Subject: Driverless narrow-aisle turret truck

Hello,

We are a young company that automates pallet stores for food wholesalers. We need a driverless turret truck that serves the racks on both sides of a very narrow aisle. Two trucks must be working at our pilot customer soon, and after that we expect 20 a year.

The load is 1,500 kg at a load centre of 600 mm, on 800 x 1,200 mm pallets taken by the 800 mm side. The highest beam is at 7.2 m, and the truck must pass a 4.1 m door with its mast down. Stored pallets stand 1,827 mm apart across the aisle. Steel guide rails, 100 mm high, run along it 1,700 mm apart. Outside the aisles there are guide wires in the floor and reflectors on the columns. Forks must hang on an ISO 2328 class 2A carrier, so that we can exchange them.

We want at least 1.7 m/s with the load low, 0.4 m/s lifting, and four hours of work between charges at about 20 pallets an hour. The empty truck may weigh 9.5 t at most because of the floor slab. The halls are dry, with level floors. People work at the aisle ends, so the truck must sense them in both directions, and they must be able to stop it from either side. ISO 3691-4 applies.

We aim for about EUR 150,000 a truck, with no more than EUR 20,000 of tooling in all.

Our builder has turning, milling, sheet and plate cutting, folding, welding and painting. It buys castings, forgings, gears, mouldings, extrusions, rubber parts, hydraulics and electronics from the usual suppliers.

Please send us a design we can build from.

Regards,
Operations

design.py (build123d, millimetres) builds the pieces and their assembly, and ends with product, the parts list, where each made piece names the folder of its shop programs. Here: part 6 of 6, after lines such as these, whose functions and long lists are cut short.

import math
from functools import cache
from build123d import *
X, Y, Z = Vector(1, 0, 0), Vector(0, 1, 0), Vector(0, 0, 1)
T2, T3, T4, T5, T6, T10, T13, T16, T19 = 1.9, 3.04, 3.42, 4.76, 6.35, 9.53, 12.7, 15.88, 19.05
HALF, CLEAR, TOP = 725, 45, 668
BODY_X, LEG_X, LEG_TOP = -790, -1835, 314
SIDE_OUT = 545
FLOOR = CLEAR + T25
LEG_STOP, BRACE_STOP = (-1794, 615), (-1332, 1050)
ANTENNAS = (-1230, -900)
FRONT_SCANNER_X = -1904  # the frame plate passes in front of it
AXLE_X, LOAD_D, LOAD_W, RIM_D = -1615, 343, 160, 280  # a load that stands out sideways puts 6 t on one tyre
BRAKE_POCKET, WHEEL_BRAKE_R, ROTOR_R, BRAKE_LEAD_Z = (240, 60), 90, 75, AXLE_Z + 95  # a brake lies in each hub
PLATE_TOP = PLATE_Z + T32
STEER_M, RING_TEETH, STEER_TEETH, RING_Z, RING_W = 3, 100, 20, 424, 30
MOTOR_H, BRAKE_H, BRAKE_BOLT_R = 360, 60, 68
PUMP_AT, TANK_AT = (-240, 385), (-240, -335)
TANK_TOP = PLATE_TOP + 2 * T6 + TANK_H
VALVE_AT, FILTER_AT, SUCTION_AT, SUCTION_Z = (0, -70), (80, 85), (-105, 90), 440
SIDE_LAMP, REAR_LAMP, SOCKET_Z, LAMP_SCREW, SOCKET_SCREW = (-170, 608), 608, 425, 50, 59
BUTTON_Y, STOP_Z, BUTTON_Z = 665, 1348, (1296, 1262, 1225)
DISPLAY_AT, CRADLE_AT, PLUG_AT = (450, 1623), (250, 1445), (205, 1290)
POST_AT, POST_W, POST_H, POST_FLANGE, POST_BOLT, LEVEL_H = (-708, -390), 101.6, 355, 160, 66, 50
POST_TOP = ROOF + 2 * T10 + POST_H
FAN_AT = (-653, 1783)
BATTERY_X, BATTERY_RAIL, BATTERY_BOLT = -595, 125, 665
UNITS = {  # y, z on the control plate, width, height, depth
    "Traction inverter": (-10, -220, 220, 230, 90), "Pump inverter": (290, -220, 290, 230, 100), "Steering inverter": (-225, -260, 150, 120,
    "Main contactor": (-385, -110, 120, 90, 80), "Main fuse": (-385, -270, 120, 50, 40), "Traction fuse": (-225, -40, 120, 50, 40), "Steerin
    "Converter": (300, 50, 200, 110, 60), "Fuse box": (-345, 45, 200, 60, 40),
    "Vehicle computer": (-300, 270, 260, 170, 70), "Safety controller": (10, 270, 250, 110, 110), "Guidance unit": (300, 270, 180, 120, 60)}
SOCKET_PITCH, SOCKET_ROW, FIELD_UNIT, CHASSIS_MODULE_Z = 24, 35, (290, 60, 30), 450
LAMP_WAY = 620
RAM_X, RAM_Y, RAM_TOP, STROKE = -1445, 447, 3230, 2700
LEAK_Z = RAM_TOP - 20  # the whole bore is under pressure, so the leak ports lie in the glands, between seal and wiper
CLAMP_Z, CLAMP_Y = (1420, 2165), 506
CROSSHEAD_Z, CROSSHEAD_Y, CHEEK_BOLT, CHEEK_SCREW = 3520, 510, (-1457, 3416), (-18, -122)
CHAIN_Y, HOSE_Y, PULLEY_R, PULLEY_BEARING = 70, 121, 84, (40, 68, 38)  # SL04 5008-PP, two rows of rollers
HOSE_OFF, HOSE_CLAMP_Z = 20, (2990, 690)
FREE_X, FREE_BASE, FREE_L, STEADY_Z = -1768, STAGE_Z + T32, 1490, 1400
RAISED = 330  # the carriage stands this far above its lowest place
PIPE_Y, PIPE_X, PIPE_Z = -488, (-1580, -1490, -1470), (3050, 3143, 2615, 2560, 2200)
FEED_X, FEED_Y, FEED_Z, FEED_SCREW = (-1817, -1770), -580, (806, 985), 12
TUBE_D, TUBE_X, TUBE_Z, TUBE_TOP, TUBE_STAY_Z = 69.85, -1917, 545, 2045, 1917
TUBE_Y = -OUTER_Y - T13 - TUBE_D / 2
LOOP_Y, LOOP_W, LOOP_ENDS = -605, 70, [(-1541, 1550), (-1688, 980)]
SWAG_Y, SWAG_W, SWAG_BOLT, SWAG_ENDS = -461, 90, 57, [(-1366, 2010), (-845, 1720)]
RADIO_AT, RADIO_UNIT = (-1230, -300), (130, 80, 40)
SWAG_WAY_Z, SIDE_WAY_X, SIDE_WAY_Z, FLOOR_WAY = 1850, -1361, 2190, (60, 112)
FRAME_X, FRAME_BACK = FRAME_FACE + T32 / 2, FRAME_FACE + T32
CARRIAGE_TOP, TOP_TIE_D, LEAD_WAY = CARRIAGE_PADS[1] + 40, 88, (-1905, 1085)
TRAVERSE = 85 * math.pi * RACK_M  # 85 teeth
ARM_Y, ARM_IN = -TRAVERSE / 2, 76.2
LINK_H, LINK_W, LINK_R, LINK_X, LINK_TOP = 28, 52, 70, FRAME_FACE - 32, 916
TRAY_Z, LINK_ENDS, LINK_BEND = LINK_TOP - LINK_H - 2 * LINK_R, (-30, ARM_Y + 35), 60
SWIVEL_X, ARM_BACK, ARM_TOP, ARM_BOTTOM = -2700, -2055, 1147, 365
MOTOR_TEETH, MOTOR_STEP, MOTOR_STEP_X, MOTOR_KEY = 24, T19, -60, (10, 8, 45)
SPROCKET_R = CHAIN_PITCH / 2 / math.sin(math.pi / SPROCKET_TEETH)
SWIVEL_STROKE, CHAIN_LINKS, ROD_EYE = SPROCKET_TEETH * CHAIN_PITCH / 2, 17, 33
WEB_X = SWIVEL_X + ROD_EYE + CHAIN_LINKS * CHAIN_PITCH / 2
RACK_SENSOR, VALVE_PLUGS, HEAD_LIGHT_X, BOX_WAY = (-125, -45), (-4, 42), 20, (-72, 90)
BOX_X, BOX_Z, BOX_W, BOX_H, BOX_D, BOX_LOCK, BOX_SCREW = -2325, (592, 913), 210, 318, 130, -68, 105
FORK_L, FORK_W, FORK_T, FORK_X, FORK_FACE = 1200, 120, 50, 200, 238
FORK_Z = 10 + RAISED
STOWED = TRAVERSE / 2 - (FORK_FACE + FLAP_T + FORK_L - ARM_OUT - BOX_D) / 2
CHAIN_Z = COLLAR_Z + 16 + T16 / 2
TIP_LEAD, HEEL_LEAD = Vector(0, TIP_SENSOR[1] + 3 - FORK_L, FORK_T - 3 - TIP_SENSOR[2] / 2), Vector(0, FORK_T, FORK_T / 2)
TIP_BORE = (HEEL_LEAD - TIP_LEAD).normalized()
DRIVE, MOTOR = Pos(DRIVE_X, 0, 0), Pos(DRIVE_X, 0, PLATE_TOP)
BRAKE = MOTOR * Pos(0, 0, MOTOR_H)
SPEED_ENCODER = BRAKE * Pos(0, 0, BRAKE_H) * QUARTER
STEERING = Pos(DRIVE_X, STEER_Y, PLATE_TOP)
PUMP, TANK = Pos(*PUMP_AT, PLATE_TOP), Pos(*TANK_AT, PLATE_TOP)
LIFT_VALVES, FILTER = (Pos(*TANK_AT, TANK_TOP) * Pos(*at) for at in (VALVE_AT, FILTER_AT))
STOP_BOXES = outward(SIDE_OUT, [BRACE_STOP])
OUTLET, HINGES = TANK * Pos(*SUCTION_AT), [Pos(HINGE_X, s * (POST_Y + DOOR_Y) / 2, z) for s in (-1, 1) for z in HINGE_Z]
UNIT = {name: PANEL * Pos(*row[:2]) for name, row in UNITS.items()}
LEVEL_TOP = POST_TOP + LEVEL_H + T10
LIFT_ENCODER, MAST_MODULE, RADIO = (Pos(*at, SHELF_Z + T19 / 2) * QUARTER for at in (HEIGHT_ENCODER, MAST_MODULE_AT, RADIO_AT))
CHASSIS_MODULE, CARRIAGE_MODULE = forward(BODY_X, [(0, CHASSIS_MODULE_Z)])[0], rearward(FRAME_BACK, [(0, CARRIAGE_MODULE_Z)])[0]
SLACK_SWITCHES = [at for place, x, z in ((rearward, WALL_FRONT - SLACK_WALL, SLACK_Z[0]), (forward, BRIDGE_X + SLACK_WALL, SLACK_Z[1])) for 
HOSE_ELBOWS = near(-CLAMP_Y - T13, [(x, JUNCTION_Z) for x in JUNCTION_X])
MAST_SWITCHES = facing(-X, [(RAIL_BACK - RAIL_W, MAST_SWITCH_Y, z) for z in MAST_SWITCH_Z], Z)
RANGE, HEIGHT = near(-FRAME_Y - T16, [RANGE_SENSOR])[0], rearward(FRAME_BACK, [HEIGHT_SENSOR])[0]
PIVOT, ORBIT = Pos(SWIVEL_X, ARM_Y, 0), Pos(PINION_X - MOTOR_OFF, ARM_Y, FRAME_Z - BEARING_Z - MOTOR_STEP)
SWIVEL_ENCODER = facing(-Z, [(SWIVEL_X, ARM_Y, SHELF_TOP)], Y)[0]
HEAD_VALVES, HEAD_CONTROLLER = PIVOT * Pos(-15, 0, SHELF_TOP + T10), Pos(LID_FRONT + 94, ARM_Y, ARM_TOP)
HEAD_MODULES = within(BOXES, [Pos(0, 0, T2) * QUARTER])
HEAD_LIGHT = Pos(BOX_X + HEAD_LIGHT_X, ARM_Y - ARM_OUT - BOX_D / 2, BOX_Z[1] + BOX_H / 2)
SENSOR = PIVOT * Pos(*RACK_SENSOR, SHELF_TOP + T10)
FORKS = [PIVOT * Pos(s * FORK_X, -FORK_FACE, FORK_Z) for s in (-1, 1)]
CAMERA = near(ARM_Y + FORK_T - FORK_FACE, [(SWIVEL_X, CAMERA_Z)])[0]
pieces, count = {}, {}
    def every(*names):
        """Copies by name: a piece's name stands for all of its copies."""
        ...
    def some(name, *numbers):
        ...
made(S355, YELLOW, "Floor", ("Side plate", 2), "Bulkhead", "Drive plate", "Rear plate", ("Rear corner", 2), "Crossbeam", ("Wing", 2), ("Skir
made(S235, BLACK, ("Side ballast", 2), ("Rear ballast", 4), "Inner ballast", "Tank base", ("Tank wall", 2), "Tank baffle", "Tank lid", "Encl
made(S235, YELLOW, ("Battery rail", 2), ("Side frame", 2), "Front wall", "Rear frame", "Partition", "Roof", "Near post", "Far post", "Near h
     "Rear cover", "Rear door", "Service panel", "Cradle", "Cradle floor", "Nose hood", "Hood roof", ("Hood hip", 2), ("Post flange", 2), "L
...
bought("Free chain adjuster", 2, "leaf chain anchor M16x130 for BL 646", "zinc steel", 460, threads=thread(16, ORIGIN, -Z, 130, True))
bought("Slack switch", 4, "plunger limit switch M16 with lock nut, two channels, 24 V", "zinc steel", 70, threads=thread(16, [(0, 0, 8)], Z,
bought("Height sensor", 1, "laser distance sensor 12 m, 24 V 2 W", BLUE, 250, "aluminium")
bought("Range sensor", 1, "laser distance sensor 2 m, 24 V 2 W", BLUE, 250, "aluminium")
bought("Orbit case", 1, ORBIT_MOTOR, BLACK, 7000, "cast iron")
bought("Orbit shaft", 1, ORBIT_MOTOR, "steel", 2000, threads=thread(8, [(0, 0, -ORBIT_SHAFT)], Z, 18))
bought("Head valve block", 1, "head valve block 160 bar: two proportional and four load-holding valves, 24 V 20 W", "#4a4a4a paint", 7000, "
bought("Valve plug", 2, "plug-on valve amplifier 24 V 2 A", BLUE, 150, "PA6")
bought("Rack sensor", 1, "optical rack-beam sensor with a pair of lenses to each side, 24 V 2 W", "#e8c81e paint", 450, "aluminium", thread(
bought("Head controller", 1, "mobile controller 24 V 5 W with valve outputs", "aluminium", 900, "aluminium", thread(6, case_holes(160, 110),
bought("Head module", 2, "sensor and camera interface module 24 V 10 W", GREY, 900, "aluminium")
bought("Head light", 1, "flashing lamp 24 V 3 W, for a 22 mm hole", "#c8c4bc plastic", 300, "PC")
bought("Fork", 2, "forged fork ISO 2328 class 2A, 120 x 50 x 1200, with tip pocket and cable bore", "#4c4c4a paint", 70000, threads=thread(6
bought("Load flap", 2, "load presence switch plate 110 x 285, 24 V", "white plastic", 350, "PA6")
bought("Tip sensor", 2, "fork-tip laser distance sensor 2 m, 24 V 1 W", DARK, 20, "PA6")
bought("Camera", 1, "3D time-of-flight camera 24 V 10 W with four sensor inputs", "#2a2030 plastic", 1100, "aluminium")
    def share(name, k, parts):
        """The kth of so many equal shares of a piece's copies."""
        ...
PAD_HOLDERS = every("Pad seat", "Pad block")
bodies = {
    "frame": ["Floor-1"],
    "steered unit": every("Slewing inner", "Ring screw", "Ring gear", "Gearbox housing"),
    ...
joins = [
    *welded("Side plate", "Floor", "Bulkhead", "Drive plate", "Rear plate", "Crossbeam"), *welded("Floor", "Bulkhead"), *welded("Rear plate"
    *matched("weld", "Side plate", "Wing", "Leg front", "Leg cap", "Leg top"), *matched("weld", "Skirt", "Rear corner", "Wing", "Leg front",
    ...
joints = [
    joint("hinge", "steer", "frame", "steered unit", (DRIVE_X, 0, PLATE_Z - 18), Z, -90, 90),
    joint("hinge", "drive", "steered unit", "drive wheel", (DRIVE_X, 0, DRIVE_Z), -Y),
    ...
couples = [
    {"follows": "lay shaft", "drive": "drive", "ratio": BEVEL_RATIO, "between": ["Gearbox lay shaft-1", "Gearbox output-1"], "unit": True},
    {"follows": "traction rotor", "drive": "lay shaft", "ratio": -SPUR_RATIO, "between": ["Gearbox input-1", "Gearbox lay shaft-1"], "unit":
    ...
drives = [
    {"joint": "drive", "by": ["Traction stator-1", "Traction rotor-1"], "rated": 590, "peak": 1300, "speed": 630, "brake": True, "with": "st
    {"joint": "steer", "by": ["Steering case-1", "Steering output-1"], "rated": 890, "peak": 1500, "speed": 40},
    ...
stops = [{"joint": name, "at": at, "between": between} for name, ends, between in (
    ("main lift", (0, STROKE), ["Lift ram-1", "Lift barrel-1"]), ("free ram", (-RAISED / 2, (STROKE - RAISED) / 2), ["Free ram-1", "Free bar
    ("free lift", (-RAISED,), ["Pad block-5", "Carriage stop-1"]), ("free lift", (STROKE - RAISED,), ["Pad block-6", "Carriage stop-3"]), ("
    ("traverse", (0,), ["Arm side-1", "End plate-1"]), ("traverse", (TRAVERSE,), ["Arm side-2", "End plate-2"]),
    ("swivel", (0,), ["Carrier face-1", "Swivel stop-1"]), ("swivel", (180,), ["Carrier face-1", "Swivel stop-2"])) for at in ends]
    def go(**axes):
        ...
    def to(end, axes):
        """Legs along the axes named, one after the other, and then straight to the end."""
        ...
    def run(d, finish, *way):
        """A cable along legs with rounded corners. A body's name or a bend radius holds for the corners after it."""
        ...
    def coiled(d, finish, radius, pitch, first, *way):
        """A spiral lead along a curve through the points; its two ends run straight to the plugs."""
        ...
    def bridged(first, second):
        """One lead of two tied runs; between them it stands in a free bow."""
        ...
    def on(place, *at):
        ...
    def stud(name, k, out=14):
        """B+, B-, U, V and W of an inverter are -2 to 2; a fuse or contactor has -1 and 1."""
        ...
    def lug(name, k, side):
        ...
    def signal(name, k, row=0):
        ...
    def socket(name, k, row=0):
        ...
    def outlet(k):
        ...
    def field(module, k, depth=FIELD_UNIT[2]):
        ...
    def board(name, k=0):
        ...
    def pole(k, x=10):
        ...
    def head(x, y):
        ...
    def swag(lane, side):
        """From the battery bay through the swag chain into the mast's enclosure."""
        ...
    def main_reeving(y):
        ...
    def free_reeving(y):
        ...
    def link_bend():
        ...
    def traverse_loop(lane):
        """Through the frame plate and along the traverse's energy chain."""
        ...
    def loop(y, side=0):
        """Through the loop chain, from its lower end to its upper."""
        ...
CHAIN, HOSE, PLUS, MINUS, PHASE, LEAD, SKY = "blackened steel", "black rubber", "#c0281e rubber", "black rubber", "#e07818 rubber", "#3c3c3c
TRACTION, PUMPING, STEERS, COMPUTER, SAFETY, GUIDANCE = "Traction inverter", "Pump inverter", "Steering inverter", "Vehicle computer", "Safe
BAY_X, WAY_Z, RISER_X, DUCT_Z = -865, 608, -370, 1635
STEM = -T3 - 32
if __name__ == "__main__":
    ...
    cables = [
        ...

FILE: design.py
        *[run(6, CHAIN, "swivel rod 1", (WEB_X - ROD_EYE, ARM_Y - SPROCKET_R, z), "carrier", SPROCKET_R, go(x=SWIVEL_X - SPROCKET_R), go(y=ARM_Y + SPROCKET_R), "swivel rod 2", go(x=WEB_X - ROD_EYE - SWIVEL_STROKE))
          for z in (CHAIN_Z - 11, CHAIN_Z + 11)],
        run(2, "steel", on(LIFT_ENCODER, 0, 0, 155), "middle stage", go(z=CROSSHEAD_Z)),

        # Suction, pressure, the two lift rams, leak oil, the free-lift ram, and the head's supply and return
        # The hoses that run over the pulleys are thermoplastic mast hose SAE 100R18, 210 bar: two DN10 (least radius 51) to the free lift, two DN6 (32) to the head
        run(50, HOSE, on(OUTLET, -50, 0, SUCTION_Z - PLATE_TOP), 150, go(x=-560), go(y=PUMP_AT[1] + 22, z=PLATE_TOP - 120), on(PUMP, -52, 22, -120)),
        run(24, HOSE, on(PUMP, -52, -30, -120), go(x=-400), go(z=TANK_TOP + 60), go(y=-60), go(x=-315, y=-200), on(LIFT_VALVES, -75, 55, 60)),
        *[run(22, HOSE, on(LIFT_VALVES, x, 55, 60), go(y=y), go(z=WAY_Z), go(x=-950 - 30 * s), go(z=175), go(y=s * RAM_Y), go(x=RAM_X + 35)) for s, x, y in ((-1, -40, -150), (1, -10, -122))],
        run(8, HOSE, (RAM_X - 35, -RAM_Y, LEAK_Z), go(x=-1520), go(z=PIPE_Z[0]), go(x=PIPE_X[0] + 22)),
        *[run(10, HOSE, *start, go(z=1380), go(x=-1500, y=s * 465, z=1300), go(z=370), go(y=s * 494, x=-1478, z=315), go(x=-1380), go(x=-1300, y=s * 470), go(x=-910), go(y=-75 + 10 * s), go(z=WAY_Z), go(x=-395), go(z=TANK_TOP + 19 + 7 * s),
              go(y=-190), go(x=-320), go(x=-250, y=-225), on(FILTER, -40, 25, 19 + 7 * s))
          for s, start in ((-1, [(PIPE_X[2], PIPE_Y, CLAMP_Z[1] - T13 / 2)]), (1, [(RAM_X - 35, RAM_Y, LEAK_Z), go(x=-1520), go(z=3000), go(x=PIPE_X[2], y=-PIPE_Y, z=2800)]))],
        *[run(17, HOSE, on(LIFT_VALVES, -60 - 22 * k, -55, 40), go(y=-650), go(z=1800 + 22 * k), go(x=-520), *swag(k, -1), *main_reeving(HOSE_Y + 15 - 18 * k), go(z=335 + 30 * k), go(x=FREE_X), go(y=50))
          for k in (0, 1)],
        *[run(12, HOSE, on(LIFT_VALVES, -30 * k, -55, 40), go(y=-614 - 18 * k), go(z=1764 + 18 * k), go(x=-520), *swag(k + 1, 1 - 2 * k), *main_reeving(y), *free_reeving(y), go(x=FRAME_BACK + HOSE_OFF),
              *traverse_loop(k), go(y=ARM_Y - 38 + 12 * k), go(x=-2095), go(x=-2150, y=ARM_Y - 53 + 12 * k), go(x=-2260), go(x=-2500, y=ARM_Y - 38 + 12 * k), go(x=-2590, y=ARM_Y - 25, z=944 + 18 * k), go(x=SWIVEL_X + 49))
          for k, y in ((0, 9 - HOSE_Y), (1, -HOSE_Y - 9))],
        *[run(5, DARK, "carriage", (LINK_X + s * (LINK_W - 5) / 2, LINK_ENDS[0] + 20, TRAY_Z + LINK_H / 2), *link_bend(), go(y=LINK_ENDS[1] + 20)) for s in (-1, 1)],
        run(22, HOSE, on(LIFT_VALVES, 94, 0, 40), go(x=-45), to(on(FILTER, 40, 0, 24), "y")),
        # Head valves to the orbit motor and the swivel cylinders
        *[run(10, HOSE, "arm", on(HEAD_VALVES, 64, 0, 90 + 20 * k), go(x=-2400 + 20 * k), to(on(ORBIT, -56, 0, 125 + 20 * k), "z")) for k in (0, 1)],
        *[run(10, HOSE, "arm", on(HEAD_VALVES, -5, s * 28, 266), go(x=-2622), go(z=1040), go(x=-2530, y=ARM_Y + s * 18), go(x=WEB_X + 35), go(y=ARM_Y + s * 62, z=940), go(z=CHAIN_Z + 30)) for s in (-1, 1)],
        *[run(14, HOSE, (x, FEED_Y, FEED_Z[0]), 120, go(z=770), go(x=x + 30, y=LOOP_Y - 46, z=660), go(x=-1660 - 10 * s, z=555 - 10 * s), go(x=-1440 + 10 * s), go(x=-1375 + 10 * s, z=740), go(x=-1535 + 10 * s, z=1400), go(z=1640),
              on(elbow, 0, -238, 34), on(elbow, 0, -88, 34)) for x, s, elbow in zip(FEED_X, (1, -1), HOSE_ELBOWS[1::-1])],
        run(10, HOSE, on(HOSE_ELBOWS[2], 0, -88, 34), go(z=2010), to(on(HOSE_ELBOWS[3], 0, -88, 34), "x")),

        # 48 V
        run(22, PLUS, pole(0), go(z=1680), to(lug("Main fuse", -1, -Y), "xz")),
        run(22, PLUS, stud("Main fuse", 1), go(x=-235), stud("Main contactor", -1, 97), stud("Main contactor", -1)),
        run(22, PLUS, stud("Main contactor", 1), go(x=-222), to(stud(PUMPING, -2), "yz")),
        run(18, PLUS, lug("Main contactor", 1, Z), go(z=1435), go(y=-290), lug("Traction fuse", -1, -Y)),
        run(14, PLUS, stud("Traction fuse", 1), go(x=-255), to(stud(TRACTION, -2), "yz")),
        run(14, PLUS, lug("Traction fuse", 1, -Z), lug("Steering fuse", 1, Z)),
        run(8, PLUS, stud("Steering fuse", -1), go(x=-275), stud(STEERS, -2, 82), stud(STEERS, -2)),
        run(22, MINUS, pole(1), go(z=1680), go(x=-300), go(z=1114), to(lug(PUMPING, -1, -Z), "y")),
        run(14, MINUS, pole(1, -30), go(z=1705), go(x=-275), go(z=1136), go(y=-150, x=-310), to(lug(TRACTION, -1, -Z), "y")),
        run(8, MINUS, stud(TRACTION, -1), go(x=-260), go(y=-247.5), stud(STEERS, -1)),
        *[run(14, PHASE, stud(TRACTION, k), go(x=-155), go(z=1060), go(y=30 * k - 30, z=900), on(MOTOR, 115, 30 * k - 30, 260)) for k in (0, 1, 2)],
        *[run(18, PHASE, stud(PUMPING, k), go(x=-106), go(z=1080), go(y=PUMP_AT[1] + 30 * k - 30, z=940), on(PUMP, 134, 30 * k - 30, 320)) for k in (0, 1, 2)],
        *[run(7, PHASE, stud(STEERS, k), go(x=-205), go(z=1050 + 10 * k), to(on(STEERING, 65, 15 * k - 15, 280), "y")) for k in (0, 1, 2)],
        *[run(20, finish, (-32, y, SOCKET_Z + 8), go(x=x), go(y=way), go(z=1100 - 22 * k), go(y=pole(k).Y), go(z=1680 + 20 * k), to(pole(k), "x")) for k, finish, y, x, way in ((2, PLUS, -30, -72, -135), (3, MINUS, 30, -96, -100))],
        run(9, MINUS, (BATTERY_X, 560, pole(0).Z - 40), go(z=1680), go(x=socket("Converter", 3).X), go(z=1415), to(socket("Converter", 3), "y")),

        # 24 V and the CAN bus on the control plate
        run(8, PLUS, socket("Converter", 2), go(z=1410), go(x=-290), go(z=outlet(3).Z), to(outlet(3), "y")),
        run(7, LEAD, outlet(2), go(x=-305), go(z=1550), go(y=socket(GUIDANCE, -2).Y), go(z=DUCT_Z), to(socket(GUIDANCE, -2), "x")),
        run(7, LEAD, outlet(1), go(x=-305), go(z=1565), go(y=-170), go(z=DUCT_Z, y=socket(SAFETY, -4).Y), to(socket(SAFETY, -4), "x")),
        run(7, LEAD, outlet(0), go(x=-310), go(z=1610), to(socket(COMPUTER, -2), "x")),
        run(7, LEAD, socket(COMPUTER, 3), go(z=1590), go(x=-275), to(signal(TRACTION, -1), "yz")),
        run(6, LEAD, signal(TRACTION, 1), go(x=-270), to(signal(PUMPING, -1), "y")),
        run(6, LEAD, socket(COMPUTER, 2), go(z=1590), go(x=-262), go(y=signal(STEERS, -1).Y, z=1400), to(signal(STEERS, -1), "z")),
        run(6, LEAD, signal(TRACTION, 0), go(x=-215), go(z=1255, y=-30), go(z=1020), go(x=-345, y=0), to(on(SPEED_ENCODER, 0, 41, 18), "z")),
        run(6, LEAD, signal(STEERS, 1), go(x=-190), go(z=1035), go(y=100), on(STEERING, 0, -14, 1035 - PLATE_TOP), on(STEERING, 0, -14, 429)),
        run(6, LEAD, signal(PUMPING, 1), go(x=PUMP_AT[0] + 20), go(z=1240, y=320), go(z=PLATE_TOP + 450)),
        run(6, LEAD, signal(PUMPING, 0), go(x=-176), to(on(LIFT_VALVES, 60, -20, 140), "y")),
        run(6, LEAD, signal(TRACTION, 0.5, -1), go(x=-240), go(z=1255, y=-30), go(z=1100), on(BRAKE, -25, -62, 130), on(BRAKE, -25, -62, BRAKE_H)),
        # The safety controller's own watch on the drives
        run(6, LEAD, socket(SAFETY, 0, 1), go(z=1665), go(x=-140), go(z=1060), go(x=-185), go(y=0, z=1000), to(on(SPEED_ENCODER, 0, -41, 18), "z")),
        run(6, LEAD, socket(SAFETY, 3, 1), go(z=1665), go(x=-140), go(z=1060), to(on(STEERING, 0, 14, 429), "yx")),
        run(5, LEAD, socket(SAFETY, -4, 1), go(z=1600), go(z=1455, y=-130), go(y=-385), on(UNIT["Main contactor"], 0, 45, 70) + Z * 45, on(UNIT["Main contactor"], 0, 45, 70)),
        *[run(5, LEAD, socket(SAFETY, k, row), go(z=z), go(x=x), to(signal(name, 1, 1), "yz")) for name, k, row, z, x in ((TRACTION, -1, 1, 1668, -225), (PUMPING, 3, 0, 1628, -225), (STEERS, -3, 1, 1668, -240))],
        # Relay board
        run(8, PLUS, socket("Converter", -3), go(z=1430), go(y=150), go(x=-350, y=82), to(board("supply"), "z")),
        run(6, LEAD, socket(SAFETY, 0), go(z=1650), go(y=board("stop").Y, z=1600), to(board("stop"), "z")),
        run(6, LEAD, board("contactor"), go(x=-372), go(z=1480, y=-120), to(on(UNIT["Main contactor"], 0, 45, 40), "y")),
        run(7, LEAD, board("valves"), go(x=RISER_X), go(z=1420), go(y=-135), go(z=1135), go(x=-335, y=-300), go(y=-425), go(z=TANK_TOP + 110), on(LIFT_VALVES, -78, -20, 110)),
        run(6, LEAD, board("brake"), go(x=-260), signal(TRACTION, -0.5, 1) + X * 48, signal(TRACTION, -0.5, 1)),
        *[run(6, LEAD, board("wheels", s / 2), go(x=RISER_X + 5 * s), go(z=1425), go(y=118 + 6 * s), go(z=WAY_Z), go(x=BAY_X - 30), go(z=BRAKE_LEAD_Z), go(y=s * 500), go(x=AXLE_X), go(y=s * SIDE_OUT)) for s in (-1, 1)],
        *[run(5, LEAD, board("lamps", s), go(x=-345), go(z=1435), go(y=s * LAMP_WAY), go(x=SIDE_LAMP[0]), go(z=SIDE_LAMP[1]), go(y=s * HALF)) for s in (-1, 1)],
        run(5, LEAD, board("lamps"), go(x=-60), go(z=720), go(y=0, z=660), go(z=REAR_LAMP), go(x=0)),
        *[run(5, LEAD, board("fans", s), go(x=-330), go(z=1605), go(y=s * 670), go(z=FAN_AT[1] + 50), go(x=-540), go(x=-565, y=s * 703), go(x=FAN_AT[0] + 60)) for s in (-1, 1)],

        # Buttons, display, pendant and scanners on the body
        *[run(6, LEAD, socket(SAFETY, 2 * s), go(z=DUCT_Z + 20), go(x=-90), go(y=s * BUTTON_Y), go(z=STOP_Z), go(x=STEM)) for s in (-1, 1)],
        *[run(4, LEAD, (STEM, s * BUTTON_Y, a - 5), go(x=STEM - 22), go(z=b + 4), go(x=STEM)) for s in (-1, 1) for a, b in zip((STOP_Z, *BUTTON_Z), BUTTON_Z)],
        run(7, LEAD, socket(COMPUTER, 1), go(z=DISPLAY_AT[1]), go(x=-110), go(y=DISPLAY_AT[0]), go(x=-40)),
        run(7, LEAD, socket(COMPUTER, 0), go(z=1590), go(x=-110), go(y=PLUG_AT[0] + 4), go(z=PLUG_AT[1]), go(x=STEM)),
        run(6, LEAD, socket(SAFETY, 4), go(z=1657), go(x=-125), go(y=PLUG_AT[0] - 4), go(z=PLUG_AT[1]), go(x=STEM)),
        coiled(5, MINUS, 9, 16, ((35, PLUG_AT[0], PLUG_AT[1] - 110), -Z), (45, 185, 1100), (55, 180, 800), (60, 250, 660), (60, 360, 635), (60, 490, 670), (60, 575, 850), (60, 600, 1150), (70, 560, 1330),
               ((100, CRADLE_AT[0] + 68, 1425), -Y)),
        run(7, LEAD, socket(SAFETY, 1), go(z=1645), go(x=-130), go(y=-150), go(z=1100), go(x=-55, z=960), go(z=280), go(y=0), go(x=40), go(z=235)),
        run(8, LEAD, socket(COMPUTER, -4), go(z=1622), go(x=-330), go(y=-530), go(z=1745), go(x=POST_AT[0]), go(y=POST_AT[1]), go(z=POST_TOP + 28), go(x=POST_AT[0] - 115), go(z=LEVEL_TOP + 28), go(x=POST_AT[0] - 53)),

        # Chassis
        run(10, LEAD, socket(SAFETY, -1), go(z=1615), go(y=140), go(x=RISER_X, z=1450), go(z=WAY_Z), go(x=BAY_X - 10), go(y=120, z=CHASSIS_MODULE_Z), field(CHASSIS_MODULE, -5)),
        *[run(6, LEAD, (LEG_STOP[0], s * LEG_STOP[1], LEG_TOP - T5 - 32), go(z=240), go(y=s * 495), go(x=BAY_X), to(field(CHASSIS_MODULE, -3 * s), "yz")) for s in (-1, 1)],
        *[run(6, LEAD, on(box, 0, -62.5, 25), go(z=955), go(x=-1268, z=890), go(y=s * 490), go(z=265), go(x=BAY_X), to(field(CHASSIS_MODULE, -4 * s), "yz")) for s, box in zip((-1, 1), STOP_BOXES)],
        *[run(6, LEAD, (-860, s * HALF, 70), go(y=s * 640), go(z=150), to(field(CHASSIS_MODULE, -2 * s), "yz")) for s in (-1, 1)],
        *[run(7, LEAD, (x, 80, FLOOR + 45), go(z=z), go(x=BAY_X - 60, y=140 + 14 * k), go(z=WAY_Z + 18), go(x=-440), go(x=-350, y=114 + 12 * k), go(z=1600 + 12 * k), go(y=socket(GUIDANCE, 1 - k).Y), to(socket(GUIDANCE, 1 - k), "x"))
          for x, z, k in ((ANTENNAS[0], 220, 0), (ANTENNAS[1] - 25, 170, 1))],
        run(8, LEAD, (FRONT_SCANNER_X + 50, 40, FLOOR + 22), go(x=-1820), go(x=-1700, y=FLOOR_WAY[0], z=FLOOR_WAY[1]), go(x=-1380), go(x=-1300, z=135), go(x=-1000, y=SOCKET_PITCH), go(x=BAY_X), to(field(CHASSIS_MODULE, -1), "z")),

        # Mast
        run(10, LEAD, outlet(-2), go(x=-325), go(y=-625), go(x=-377, z=1620), go(z=1840), go(x=-520), *swag(2, 1), to(field(MAST_MODULE, -5), "yx")),
        run(6, LEAD, on(LIFT_ENCODER, -40, -55, 90), to(field(MAST_MODULE, 5) + Z * 50, "x"), field(MAST_MODULE, 5)),
        *[run(6, LEAD, *way, (LOOP_ENDS[1][0], LOOP_Y + 10 * s, 1110), *loop(LOOP_Y + 10 * s), go(z=1700), go(x=SWAG_ENDS[0][0] - 10 * s, y=-530, z=1980), go(z=SIDE_WAY_Z + 48), to(end, "yx"))
          for s, way, end in ((1, [(TUBE_X, TUBE_Y, TUBE_TOP + 205), go(z=480), go(x=-1732), go(z=1110)], field(RADIO, -1, RADIO_UNIT[2])),
                              (-1, [on(MAST_SWITCHES[0], -44, 0, 16), go(z=1200), go(y=-462, z=1140), go(x=-1760)], field(MAST_MODULE, -3)),
                              (0, [on(MAST_SWITCHES[1], -44, 0, 28), go(z=3440), go(y=-455, z=3360), go(z=3190), go(y=-432, z=3120), go(z=1230), go(y=-470, z=1160), go(x=-1760)], field(MAST_MODULE, -2)))],
        run(7, LEAD, socket(COMPUTER, -3), go(z=1580), go(y=-600), go(z=1850), go(x=-520), *swag(3, 1), to(field(RADIO, 1, RADIO_UNIT[2]), "yx")),
        *[run(5, LEAD, on(at, 0, 0, 52), go(x=-1300), go(z=2150), to(field(MAST_MODULE, k), "yx")) for at, k in zip(SLACK_SWITCHES, (1, 3))],

        # Head
        run(12, LEAD, outlet(-3), go(x=-318), go(y=-520, z=1490), go(y=-674), go(x=-377, z=1620), go(z=1765), go(x=-520), *swag(0, 1), *main_reeving(HOSE_Y - 18.5), *free_reeving(HOSE_Y - 18.5), to(on(CARRIAGE_MODULE, HOSE_Y - 18.5, -30, HOSE_OFF), "x")),
        run(6, LEAD, "carriage", on(HEIGHT, 0, 31, 24), go(z=LEAD_WAY[1]), go(x=LEAD_WAY[0], y=250), go(y=150), go(x=-1888, y=field(CARRIAGE_MODULE, 4).Y), to(field(CARRIAGE_MODULE, 4), "z")),
        *[run(5, LEAD, "carriage", on(at, 0, 0, 52), go(x=-1935), go(z=800), go(x=-1890, y=field(CARRIAGE_MODULE, 2 * s).Y, z=930), to(field(CARRIAGE_MODULE, 2 * s), "z")) for at, s in zip(SLACK_SWITCHES[2:], (-1, 1))],
        *[run(6, finish, "carriage", on(RANGE, 22, 5 * s, 0), go(y=-640), go(y=-540, z=LEAD_WAY[1] + 4 * s), go(x=LEAD_WAY[0], y=-260), go(y=-155), go(x=-1888, y=field(CARRIAGE_MODULE, s - 4).Y), to(field(CARRIAGE_MODULE, s - 4), "z"))
          for s, finish in ((-1, "#2f6fd0 rubber"), (1, PHASE))],
        run(10, LEAD, "carriage", on(CARRIAGE_MODULE, -88, -30, 20), *traverse_loop(-1), go(y=ARM_Y + 10), go(y=ARM_Y - 30, z=885), go(x=-2095), go(x=-2150, y=ARM_Y - 45), to(head(1, 1), "x")),
        run(6, LEAD, "arm", on(SWIVEL_ENCODER, 0, 41, 18), go(x=-2600), go(x=head(-1, 1).X), go(y=ARM_Y + 42, z=980), head(-1, 1)),
        run(6, LEAD, "arm", on(HEAD_VALVES, VALVE_PLUGS[1], -61, 130), go(z=1000), go(x=-2600), go(x=head(-1, -1).X, y=ARM_Y - 42), head(-1, -1)),
        run(5, LEAD, "arm", on(HEAD_VALVES, VALVE_PLUGS[0], -61, 202), go(z=1135), to(on(HEAD_VALVES, VALVE_PLUGS[1], -61, 202), "x")),
        run(5, LEAD, "arm", on(SENSOR, 22, -10, 25), go(x=-2600), go(x=head(0, -1).X, y=ARM_Y - 62), go(y=ARM_Y - 42, z=1020), head(0, -1)),
        run(7, LEAD, "arm", head(1, -1), go(z=BOX_Z[1] + BOX_WAY[1] + 6), go(x=BOX_X + BOX_WAY[0] - 5), go(y=ARM_Y - 205), field(HEAD_MODULES[1], 3, 104), field(HEAD_MODULES[1], 3, 70)),
        run(7, LEAD, "arm", head(0, 1), go(z=985), go(x=-2500, y=ARM_Y, z=920), go(x=WEB_X + 10), go(z=BOX_Z[0] + BOX_WAY[1]), go(x=BOX_X + BOX_WAY[0]), go(y=ARM_Y - 205), field(HEAD_MODULES[0], 3, 104), field(HEAD_MODULES[0], 3, 70)),
        run(4, LEAD, "arm", on(HEAD_LIGHT, 0, 0, -T2 - 32), go(z=1020), go(x=BOX_X, y=ARM_Y - 195, z=990), go(z=BOX_Z[1] + 24), field(HEAD_MODULES[1], 1, 70)),
        # The camera's lead crosses the swivel in a bow round the nose, above the rack sensor's beams
        bridged(run(9, LEAD, "carrier", on(CAMERA, -45, 95, 22), go(z=880)),
                run(9, LEAD, "arm", (-2890, ARM_Y + 62, 1130), 70, go(x=-2860, z=1165), 0, go(x=-2660), go(z=1040), go(x=-2470, z=BOX_Z[1] + BOX_WAY[1] - 6), go(x=BOX_X + BOX_WAY[0] + 5),
                    go(y=ARM_Y - 210), field(HEAD_MODULES[1], -1, 109), field(HEAD_MODULES[1], -1, 70))),
        *[run(7, SKY, "carrier", on(CAMERA, x, 95, 22), 55, go(z=800, y=ARM_Y - 232), go(x=SWIVEL_X + s * 110, z=840), 0, go(y=ARM_Y - FORK_FACE - 4, z=620), go(x=SWIVEL_X + s * (FORK_X - 55))) for s, x in ((-1, 55), (1, 0))],
        *[run(4, LEAD, "carrier", on(fork, *TIP_LEAD), on(fork, *HEEL_LEAD + TIP_BORE * 16), go(x=SWIVEL_X + s * 120), go(y=on(CAMERA, 0, 0, 22).Y), to(on(CAMERA, s * 93, -25, 22), "z")) for s, fork in zip((-1, 1), FORKS)],
    ]
    def put(way, travel, *names):
        """One step for copies that go in the same way."""
        return [{"put": every(*names), "from": list(way), "travel": travel}]

    def each(way, travel, *names):
        return [step for copy in every(*names) for step in put(way, travel, copy)]

    def from_sides(travel, *names):
        """The first half of each piece's copies comes from the near side, the rest from the far side."""
        return [step for name in names for s, half in ((-1, every(name)[:count[name] // 2]), (1, every(name)[count[name] // 2:])) for step in put(s * Y, travel, *half)]

    def along(path, *names):
        return [{"put": every(*names), "path": [list(move) for move in path]}]

    def start(name):
        return [{"put": every(name)}]

    def poured(name):
        return [{"put": every(name), "in_place": "poured"}]

    def adjusters(name, first, travel):
        return put(Z, 30, *some("Adjuster nut", first, first + 1)) + put(Z, travel, name) + put(-Z, 30, *some("Adjuster lock nut", first, first + 1))

    def group(name, *steps):
        return [{"group": name, "steps": [step for part in steps for step in part]}]

    def unit(piece, k, *parts):
        return [f"{piece} {part}-{k}" for part in parts or ("outer", "inner")]

    def pulleys(pin, first):
        return along([-Y * 128, X * 400], f"Pulley pin-{pin}") + [step for k, s in ((first, -1), (first + 1, 1)) for step in (
            group(f"pulley {k}", start(f"Pulley-{k}"), put(-s * Y, 50, *unit("Pulley bearing", k)), put(-s * Y, 30, f"Circlip-{k}"))
            + [move for name, out in ((f"Pulley spacer-{k}", 55), (f"@pulley {k}", 55), (f"End washer-{k + 1}", 100), (f"End screw-{k + 1}", 100)) for move in along([s * Y * out, X * 400], name)])]

    def load_wheel(k, s):
        return (group(f"load wheel {k}", start(f"Load hub-{k}"), poured(f"Load tyre-{k}"), put(-s * Y, 100, *unit("Wheel bearing", 2 * k - 1)), put(s * Y, 100, f"Wheel spacer-{k}"), put(s * Y, 40, *unit("Wheel bearing", 2 * k)),
                      put(-s * Y, 70, *unit("Wheel brake", k, "magnet", "disc")), put(s * Y, 120, *share("Disc screw", k - 1, 2)), put(-s * Y, 70, f"Wheel sleeve-{k}"))
                + put(-Z, 320, f"@load wheel {k}") + put(-Z, 180, f"Wheel shim-{k}") + put(s * Y, 230, f"Load axle-{k}") + put(-s * Y, 60, *share("Wheel brake screw", k - 1, 2)))

    def hung(name, hinge, angle):
        """It is set on its pins while it stands open, and swung shut."""
        return [{"put": [name], "turn": {"at": list(hinge.position), "axis": list(Z), "angle": angle}, "path": [list(Z * 25), list(X * 80)]}]

    def roller_pair(k, way, out):
        return along([way * 25, X * 150], *some("Head roller", 2 * k - 1, 2 * k)) + [step for name, first in (("End washer", 4), ("End screw", 6)) for step in along([-way * 30, *out], *some(name, 2 * k + first, 2 * k + first + 1))]

    def guide_sets(frame):
        return [step for k, s in ((2 * frame, -1), (2 * frame + 1, 1)) for step in (put(s * Y, 40, *PAD_HOLDERS[2 * k:2 * k + 2]) if frame else [])
                + [move for name in ("Mast roller", "Pad shim", "Side pad", "Pad bush", "Pad screw") for move in put(s * Y, 40, *share(name, k, 6))]]

    def carriage_stops(first, out):
        return [step for k, s in ((first, 1), (first + 1, -1)) for names in ([f"Carriage stop-{k}"], some("Stop screw", 2 * k - 1, 2 * k)) for step in along([s * Y * 50, out * 120], *names)]

    order = [
        # Chassis
        *start("Floor"), *from_sides(60, "Side plate"), *put(Z, 650, "Bulkhead"), *put(Z, 200, "Drive plate"), *put(X, 60, "Rear plate"), *put(X, 60, "Rear corner"), *put(Z, 80, "Crossbeam"), *from_sides(200, "Wing"),
        *from_sides(200, "Leg cap", "Leg top"), *from_sides(60, "Skirt"), *put(-X, 60, "Leg front"), *put(X, 60, "Nose base"),
        *put(-Z, 330, *some("Rear ballast", 3, 4)), *put(-Z, 180, *some("Rear ballast", 1, 2)), *along([-Y * 75, Z * 600], *share("Slab bolt", 0, 2)), *along([Y * 75, Z * 600], *share("Slab bolt", 1, 2)),
        *from_sides(200, "Side ballast", "Ballast shim"), *put(-X, 60, "Ballast bolt"), *put(X, 60, "Ballast screw", "Bumper screw", "Nose base screw"), *put(Z, 620, "Inner ballast"), *put(-X, 130, "Tie bolt"), *put(X, 40, "Tie nut"),
        *load_wheel(1, -1), *load_wheel(2, 1), *from_sides(50, "Axle washer", "Axle bolt", "Guide bracket", "Guide screw", "Edge rail", "Edge screw", "Safety edge"),
        *[step for k in (1, 2, 3, 4) for step in put(-Z, 50, f"Guide stud-{k}", f"Guide roller-{k}")], *put(Z, 40, "Guide nut"), *put(Z, 60, "Leg stop button"),
        *[step for k, s in ((1, -1), (2, 1)) for step in put(s * Y, 40, f"Stop box-{k}", f"Box button-{k}")], *from_sides(30, "Stop box screw"),
        # Steering, drive and hydraulics
        *group("steering motor", [{"put": every("Steering case", "Steering output")}], put(X.rotate(Axis.Z, 180 / STEER_TEETH), 20, "Steering key")), *put(Z, 150, "@steering motor"), *put(Z, 50, "Steering screw"),
        *each(-Z, 50, "Steering pinion", "End washer-1", "End screw-1"),
        *group("steered unit", [{"put": every("Gearbox housing", "Gearbox input", "Gearbox lay shaft", "Gearbox output")}], put(Z, 60, "Ring gear"), put(Z, 60, "Slewing outer", "Slewing inner"), put(Z, 90, "Ring screw"),
               group("drive wheel", start("Drive hub"), put(-Y, 140, "Drive tyre")), put(-Y, 140, "@drive wheel"), put(-Y, 110, "Hub screw")),
        *put(-Z, 480, "@steered unit"), *put(Z, 70, "Slewing screw"), *put(Z, 160, "Traction stator", "Traction rotor"),
        *group("pump", start("Pump motor"), put(-Z, 30, "Gear pump"), put(-Z, 200, "Pump screw")), *put(Z, 200, "@pump"), *put(Z, 50, "Motor screw"),
        *put(Z, 70, "Brake magnet", "Brake disc"), *put(Z, 90, "Brake screw"), *put(Z, 30, "Speed encoder"), *put(Z, 30, *some("Encoder screw", 1, 2)),
        *group("tank", start("Tank base"), put(Z, 30, "Tank baffle"), from_sides(60, "Tank wall"), put(Z, 40, "Tank lid"), put(Z, 380, "Lift valve block", "Return filter"), put(Z, 30, "Tank lid screw"), put(Z, 50, "Reducing valve"),
               put(-Z, 100, "Tank outlet"), put(-Z, 140, "Outlet screw")), *put(Z, 200, "@tank"), *put(Z, 30, "Tank screw"),
        *put(Z, 1400, "Wire antenna"), *put(Z, 1400, *some("Floor screw", 1, 2, 3, 4)), *along([-X * 100, Z * 900], "Field module-1"), *along([-X * 100, Z * 900], *some("Module screw", 1, 2)),
        *put(X, 120, "Rear scanner"), *put(X, 30, "Scanner screw"),
        # Arm, with its drives and the fork carrier
        *group("arm", start("Pivot housing"), put(X, 100, "Nose rib"), put(X, 40, "Arm web"), put(-Y, 40, "Arm side-1"), put(Y, 170, "Arm back"), put(Y, 170, "Bearing ledge", "Roller plate"), put(Y, 40, "Arm side-2"), put(X, 40, "Chain driver"),
               roller_pair(1, -Z, [X * 150]), roller_pair(2, Z, [X * 150]), roller_pair(3, X, [-X * 250, Z * 600]), put(X, 70, "Chain end-2"), put(-Z, 20, *some("Chain end screw", 3, 4)),
               *[along([way * 2, -X * 60, way * 250], plate) + along([way * 52, -X * 40, way * 200], *share("Ledge pin", k, 2)) + put(way, 200, *share("Ledge screw", k, 2)) for k, (plate, way) in enumerate((("Bearing plate", Z), ("Motor plate", -Z)))],
               group("orbit motor", [{"put": every("Orbit case", "Orbit shaft")}], put(X.rotate(Axis.Z, 180 / MOTOR_TEETH), 20, "Motor key")), along([Z * 100, -X * 60, Z * 620], "@orbit motor"), put(Z, 620, "Orbit screw"),
               *[along([Z * 63, -X * 110, Z * 330], f"Swivel barrel-{k}", f"Swivel rod-{k}") for k in (1, 2)], put(-X, 40, "Swivel screw"),
               put(Z, 700, "Pinion shaft"), put(Z, 120, *unit("Shaft bearing", 1)), put(-Z, 120, *unit("Shaft bearing", 2)),
               put(Z, 170, *some("Pinion key", 1, 2)), put(-Z, 170, *some("Pinion key", 3, 4)),
               put(-Z, 40, *unit("Pivot bearing", 1)), put(Z, 300, "Pivot spacer"), put(Z, 160, *unit("Pivot bearing", 2)),
               group("carrier", start("Carrier face"), put(Y, 40, "Lower hub plate", "Upper hub plate"), put(X, 560, "Fork-1"), put(X, 160, "Fork-2"), put(Z, 60, "Fork screw"), put(-Y, 50, "Tip sensor"),
                     put(-Y, 30, "Load flap", "Side flap", "Camera"), put(-Y, 30, "Flap screw", "Side flap screw", "Camera screw")),
               from_sides(30, "Swivel stop nut"), from_sides(110, "Swivel stop"), put(-Y, 200, "@carrier"), put(-X, 150, "Pivot shim"),
               group("pivot shaft", start("Pivot shaft"), each(Z, 50, "Sprocket", "Encoder magnet"), put(-X, 20, "Pivot key-1"), put(X, 20, "Pivot key-2")), put(Z, 500, "@pivot shaft"), each(-Z, 50, "Pivot washer", "Pivot bolt"),
               group("nose shelf", start("Nose shelf"), put(Z, 30, "Guard bow"), put(X, 260, "Head valve block"), put(Z, 20, "Valve screw"), put(-Y, 30, "Valve plug", "Rack sensor"), put(-Y, 50, "Plug screw"), put(-Z, 30, "Sensor screw"),
                     put(-Z, 30, "Swivel encoder"), put(-Z, 30, *some("Encoder screw", 3, 4))),
               put(Z, 60, "@nose shelf"), put(Z, 24, "Nose screw"),
               *[group(f"box {k}", start(f"Box back-{k}"), put(-Y, 40, f"Box post-{k}")) + put(-Y, 40, f"@box {k}") for k in (1, 2)],
               put(-Y, 160, "Grommet", "Head module"), put(-Y, 160, "Box screw"), put(-Y, 160, "Box cover", "Lamp cover"), put(-Y, 30, "Box lock"), put(Z, 50, "Head light")),
        # Traverse frame and carriage
        *group("head", start("Frame plate"), each(-X, 60, "Track", "Rack ledge", "Chain tray"), put(-X, 70, "Chain end-1"), put(Z, 20, *some("Chain end screw", 1, 2)), each(X, 60, "Carriage tie", "Top tie", "Carriage plate"), guide_sets(2),
               put(X, 40, *some("Hose clamp", 5, 6)), adjusters("Free chain adjuster", 3, 140),
               group("switch bridge", start("Switch bridge"), put(-X, 30, *some("Slack switch", 3, 4))), put(X, 220, "@switch bridge"), put(X, 40, "Field module-3", "Height sensor"), put(X, 30, *some("Module screw", 5, 6), *some("Range screw", 3, 4), "Frame screw"),
               put(-X, 50, "Rack"), put(Z, 70, *every("Rack screw")[:13]), put(-Z, 70, *every("Rack screw")[13:]), put(-Y, 200, "@arm"),
               each(Z, 170, "Pinion-1", "Pinion washer-1", "End screw-6"), each(-Z, 170, "Pinion-2", "Pinion washer-2", "End screw-7", "Motor pinion", "Motor washer", "Motor end screw"),
               from_sides(40, "End plate", "End plate screw"), put(-Y, 30, "Range sensor"), put(-Y, 30, *some("Range screw", 1, 2)),
               group("cowl", start("Arm cowl"), put(-Z, 50, "Head controller"), put(Z, 20, "Controller screw")), put(Z, 100, "@cowl", "Arm lid"), put(Z, 20, "Lid screw")),
        # The three mast frames
        *group("inner frame", [{"put": some("Stage rail", 3, 4)}], put(X, 40, "Inner bar"), put(X, 40, "Inner tie", "Anchor tie"), each(X, 40, "Lower inner web", "Upper inner web", "Foot lug"), put(-X, 160, "Ram seat", "Ram steady", *some("Hose clamp", 3, 4)),
               guide_sets(1), along([Z * 35, X * 100], *some("Chain anchor", 1, 2)), along([Z * 35, -X * 200], *some("Chain anchor", 3, 4)), carriage_stops(1, -Z)),
        *group("moving frames", [{"put": some("Stage rail", 1, 2)}], put(X, 40, "Middle tie", "Crosshead"), each(X, 200, "Lower middle side", "Middle side"), put(X, 120, "Middle panel", "Top panel"), put(X, 120, "Pad seat"),
               each(X, 40, "Lower middle web", "Upper middle web"), put(-Z, 40, "Pulley hanger"), from_sides(40, "Cheek"),
               put(-X, 30, "Switch flag"), guide_sets(0), pulleys(1, 1), put(-Z, 3600, "@inner frame")),
        *group("mast", start("Mast foot"), put(Z, 40, "Outer rail", "Rest block"), put(X, 40, "Lower mast side"), put(X, 40, "Upper mast side"), put(X, 40, "Lower mast wall"), put(X, 40, "Upper mast wall"), put(-X, 60, "Chain lug", *some("Hose clamp", 1, 2)),
               put(Z, 260, "Mast yoke"), from_sides(40, "Gusset"), put(X, 40, "Enclosure floor", "Wall rib", "Enclosure lid"), put(-X, 30, "Switch guard"), put(-Y, 40, *some("Ram clamp", 1, 3), "Gland clamp-1"), put(Y, 40, *some("Ram clamp", 2, 4), "Gland clamp-2"),
               put(-Y, 40, "Junction plate", "Upper loop bracket", "Lower loop bracket", "Feed block", "Tube foot", "Tube stay"), put(-Y, 40, "Tube seat"), put(-Y, 90, "Radio tube"), put(-X - Y, 20, "Tube screw-1"), put(-Y, 20, *some("Tube screw", 2, 3)), put(Z, 40, "Tube neck"), put(Z, 50, "Radio antenna"),
               adjusters("Chain adjuster", 1, 200), put(X, 40, *some("Slack switch", 1, 2)), put(Z, 40, "Height encoder", "Field module-2", "Radio client"),
               put(Z, 30, "Height encoder screw", "Radio screw", *some("Module screw", 3, 4)), put(X, 320, "Enclosure"),
               put(-Y, 30, *some("Enclosure screw", 1, 2)), put(Y, 30, *some("Enclosure screw", 3, 4)), put(X, 30, *some("Enclosure screw", 5, 6)), put(-X, 30, "Mast switch"), put(-X, 30, "Switch screw"),
               put(-Y, 60, "Pipe elbow", "Front tee", "Hose elbow", "Rear tee", "Feed screw"), along([-Y * 20, X * 150], "Enclosure frame"), put(Z, 30, "Pipe union"), put(Z, 40, "Leak pipe"),
               *[put(Z, 2120, f"Lift barrel-{k}", f"Lift ram-{k}") for k in (1, 2)], put(-Z, 60, "Barrel screw"), [{"put": every("Pipe clip"), "in_place": "tied"}],
               put(Z, 3600, "@moving frames"), put(Z, 90, "Ram bolt", "Crosshead screw"), from_sides(50, "Cheek bolt", "Cheek screw"), put(Z, 30, "Rail cap"), put(Z, 40, "Cap screw"), put(Z, 3400, "@head"), carriage_stops(3, Z),
               group("free-lift ram", [{"put": every("Free barrel", "Free ram")}], pulleys(2, 3), put(Z, 70, "Keeper post"), put(Z, 60, "Chain keeper"), put(Z, 80, "Keeper screw")),
               along([Z * 1280, -X * 300], "@free-lift ram"), put(-Z, 70, "Free barrel screw")),
        *put(Z, 20, "Foot shim"), *along([Z * 20, -X * 620], "@mast"), *put(Z, 60, "Beam shim"), *put(X, 20, "Beam washer"), *put(X, 140, "Beam bolt"),
        *[step for name in ("Foot washer", "Mast screw") for k, s in ((0, -1), (1, 1)) for step in along([Z * 330, s * Y * 400], *share(name, k, 2))],
        *put(-X, 200, "Front scanner"), *put(Z, 30, *some("Floor screw", 5, 6)), *put(X, 1500, "Swag chain"), *put(-Y, 30, "Junction screw"),
        *put(-Y, 90, "Loop chain"), *put(-X, 20, "Loop screw"), *put(-Y, 40, "Feed pipe"),
        # Cabinet, battery and controls
        *group("controls", start("Control plate"), put(X, 30, *UNITS, "Board spacer"), put(X, 30, "Unit screw", "Relay board"), put(X, 20, "Board screw")),
        *group("cabinet", start("Deck"), put(Z, 30, "Battery rail", "Roller bar", "Side frame"), put(Z, 30, "Roller bar screw"), put(Z, 850, "Partition"), put(-X, 30, "Front wall"), put(X, 30, "Rear frame"), put(Z, 30, "Roof"),
               put(X - Y, 30, "Near post", "Near hood"), put(X + Y, 30, "Far post", "Far hood"), put(X, 30, "Lintel", "Hinge pin"), put(-Z, 1250, "@controls"), put(X, 30, "Plate screw"),
               *[along([s * Y * 60, -Z * 400, -s * Y * 300], *names) for k, s in ((1, 1), (2, -1)) for names in ([f"Fan-{k}"], some("Fan screw", 2 * k - 1, 2 * k))],
               put(X, 50, "Rear stop button", "Push button")),
        *put(Z, 480, "@cabinet"), *along([Z * 100, X * 700], "Deck screw"), *put(-X, 30, "Swag screw", "Wall frame"),
        *group("post", start("Laser post"), put(-Z, 30, "Post flange-1"), put(Z, 30, "Post flange-2"), put(Z, 30, "Level spacer"),
               group("scanner", start("Level plate"), put(Z, 30, "Navigation scanner", "Scanner window"), put(-Z, 30, "Navigation screw")), put(Z, 30, "@scanner"), put(-Z, 80, "Level screw")),
        *put(Z, 30, "@post"), *put(Z, 30, "Post screw"), *along([-Z * 400, -Y * 450], "Roof grommet"),
        *put(-Y, 1450, "Battery"), *along([Z * 50, -Y * 150], *some("Battery screw", 1, 3)), *along([Z * 50, Y * 150], *some("Battery screw", 2, 4)),
        # Covers
        *from_sides(40, "Side door", "Side cover", "Grip", "Side knob", "Cover screw"), *put(X, 40, "Rear cover"),
        *group("rear door", start("Rear door"), put(-Y, 20, *some("Hinge socket", 1, 2))), *hung("@rear door", HINGES[0], -90),
        *group("service panel", start("Service panel"), put(X, 30, "Cradle"), put(X, 100, "Cradle floor"), put(Y, 20, *some("Hinge socket", 3, 4))), *hung("@service panel", HINGES[2], 90),
        *put(X, 30, "Rear knob", "Rear screw"),
        *group("hood", start("Nose hood"), each(Z, 30, "Hood roof", "Hood hip")), *put(X, 120, "@hood"), *put(X, 30, "Hood screw"), *put(X, 60, "Charging socket", "Pendant plug"), *put(X, 20, "Socket screw"), *put(X, 60, "Display", "Display glass"),
        *group("pendant", [{"put": every("Pendant", "Pendant stop")}], put(-X, 20, "Pendant magnet")), *put(X, 120, "@pendant"),
        *[step for k, way in ((1, -Y), (2, Y), (3, X)) for step in put(way, 30, f"Lamp-{k}") + put(way, 30, *some("Lamp screw", 2 * k - 1, 2 * k))]]

    product = {
        "name": "Driverless narrow-aisle turret truck", "yearly": 20,
        "pieces": pieces, "bodies": bodies, "joins": joins, "joints": joints, "couples": couples, "drives": drives, "stops": stops, "cables": cables, "order": order,
        "rolls": {"along": [-1, 0, 0], "wheels": [["drive", "Drive tyre-1"], ["load wheel 1", "Load tyre-1"], ["load wheel 2", "Load tyre-2"]], "driven_by": "drive"},
        "tools": [{"on": "Fork-1", "at": [SWIVEL_X, ARM_Y - FORK_FACE - 600, FORK_Z + FORK_T], "payload_kg": 1500}],
        "carries": [{"on": ["Fork-1", "Fork-2"], "newtons": 14700}],
        "show": [{"move": {"traverse": TRAVERSE, "steer": 30}, "seconds": 1}, {"move": {"steer": 0, "drive": 240, "free lift": STROKE - RAISED}, "seconds": 1.5},
                 {"move": {"main lift": 1400, "swivel": 180, "traverse": STOWED}, "seconds": 2}, {"move": {"traverse": TRAVERSE}, "seconds": 1}, {"move": {"main lift": 1340}, "seconds": 0.5}],
        "spec": {"grams": 8600000, "volts": 48, "watts": 31000,
                 "flows": [{"of": "oil", "bar": 2, "in": [PIPE_X[0] + 19, -RAM_Y, PIPE_Z[0]], "out": [PIPE_X[2], PIPE_Y, CLAMP_Z[1] - 3], "bore": 5}]}}  # the leak pipe; all other oil runs in hoses and bought units
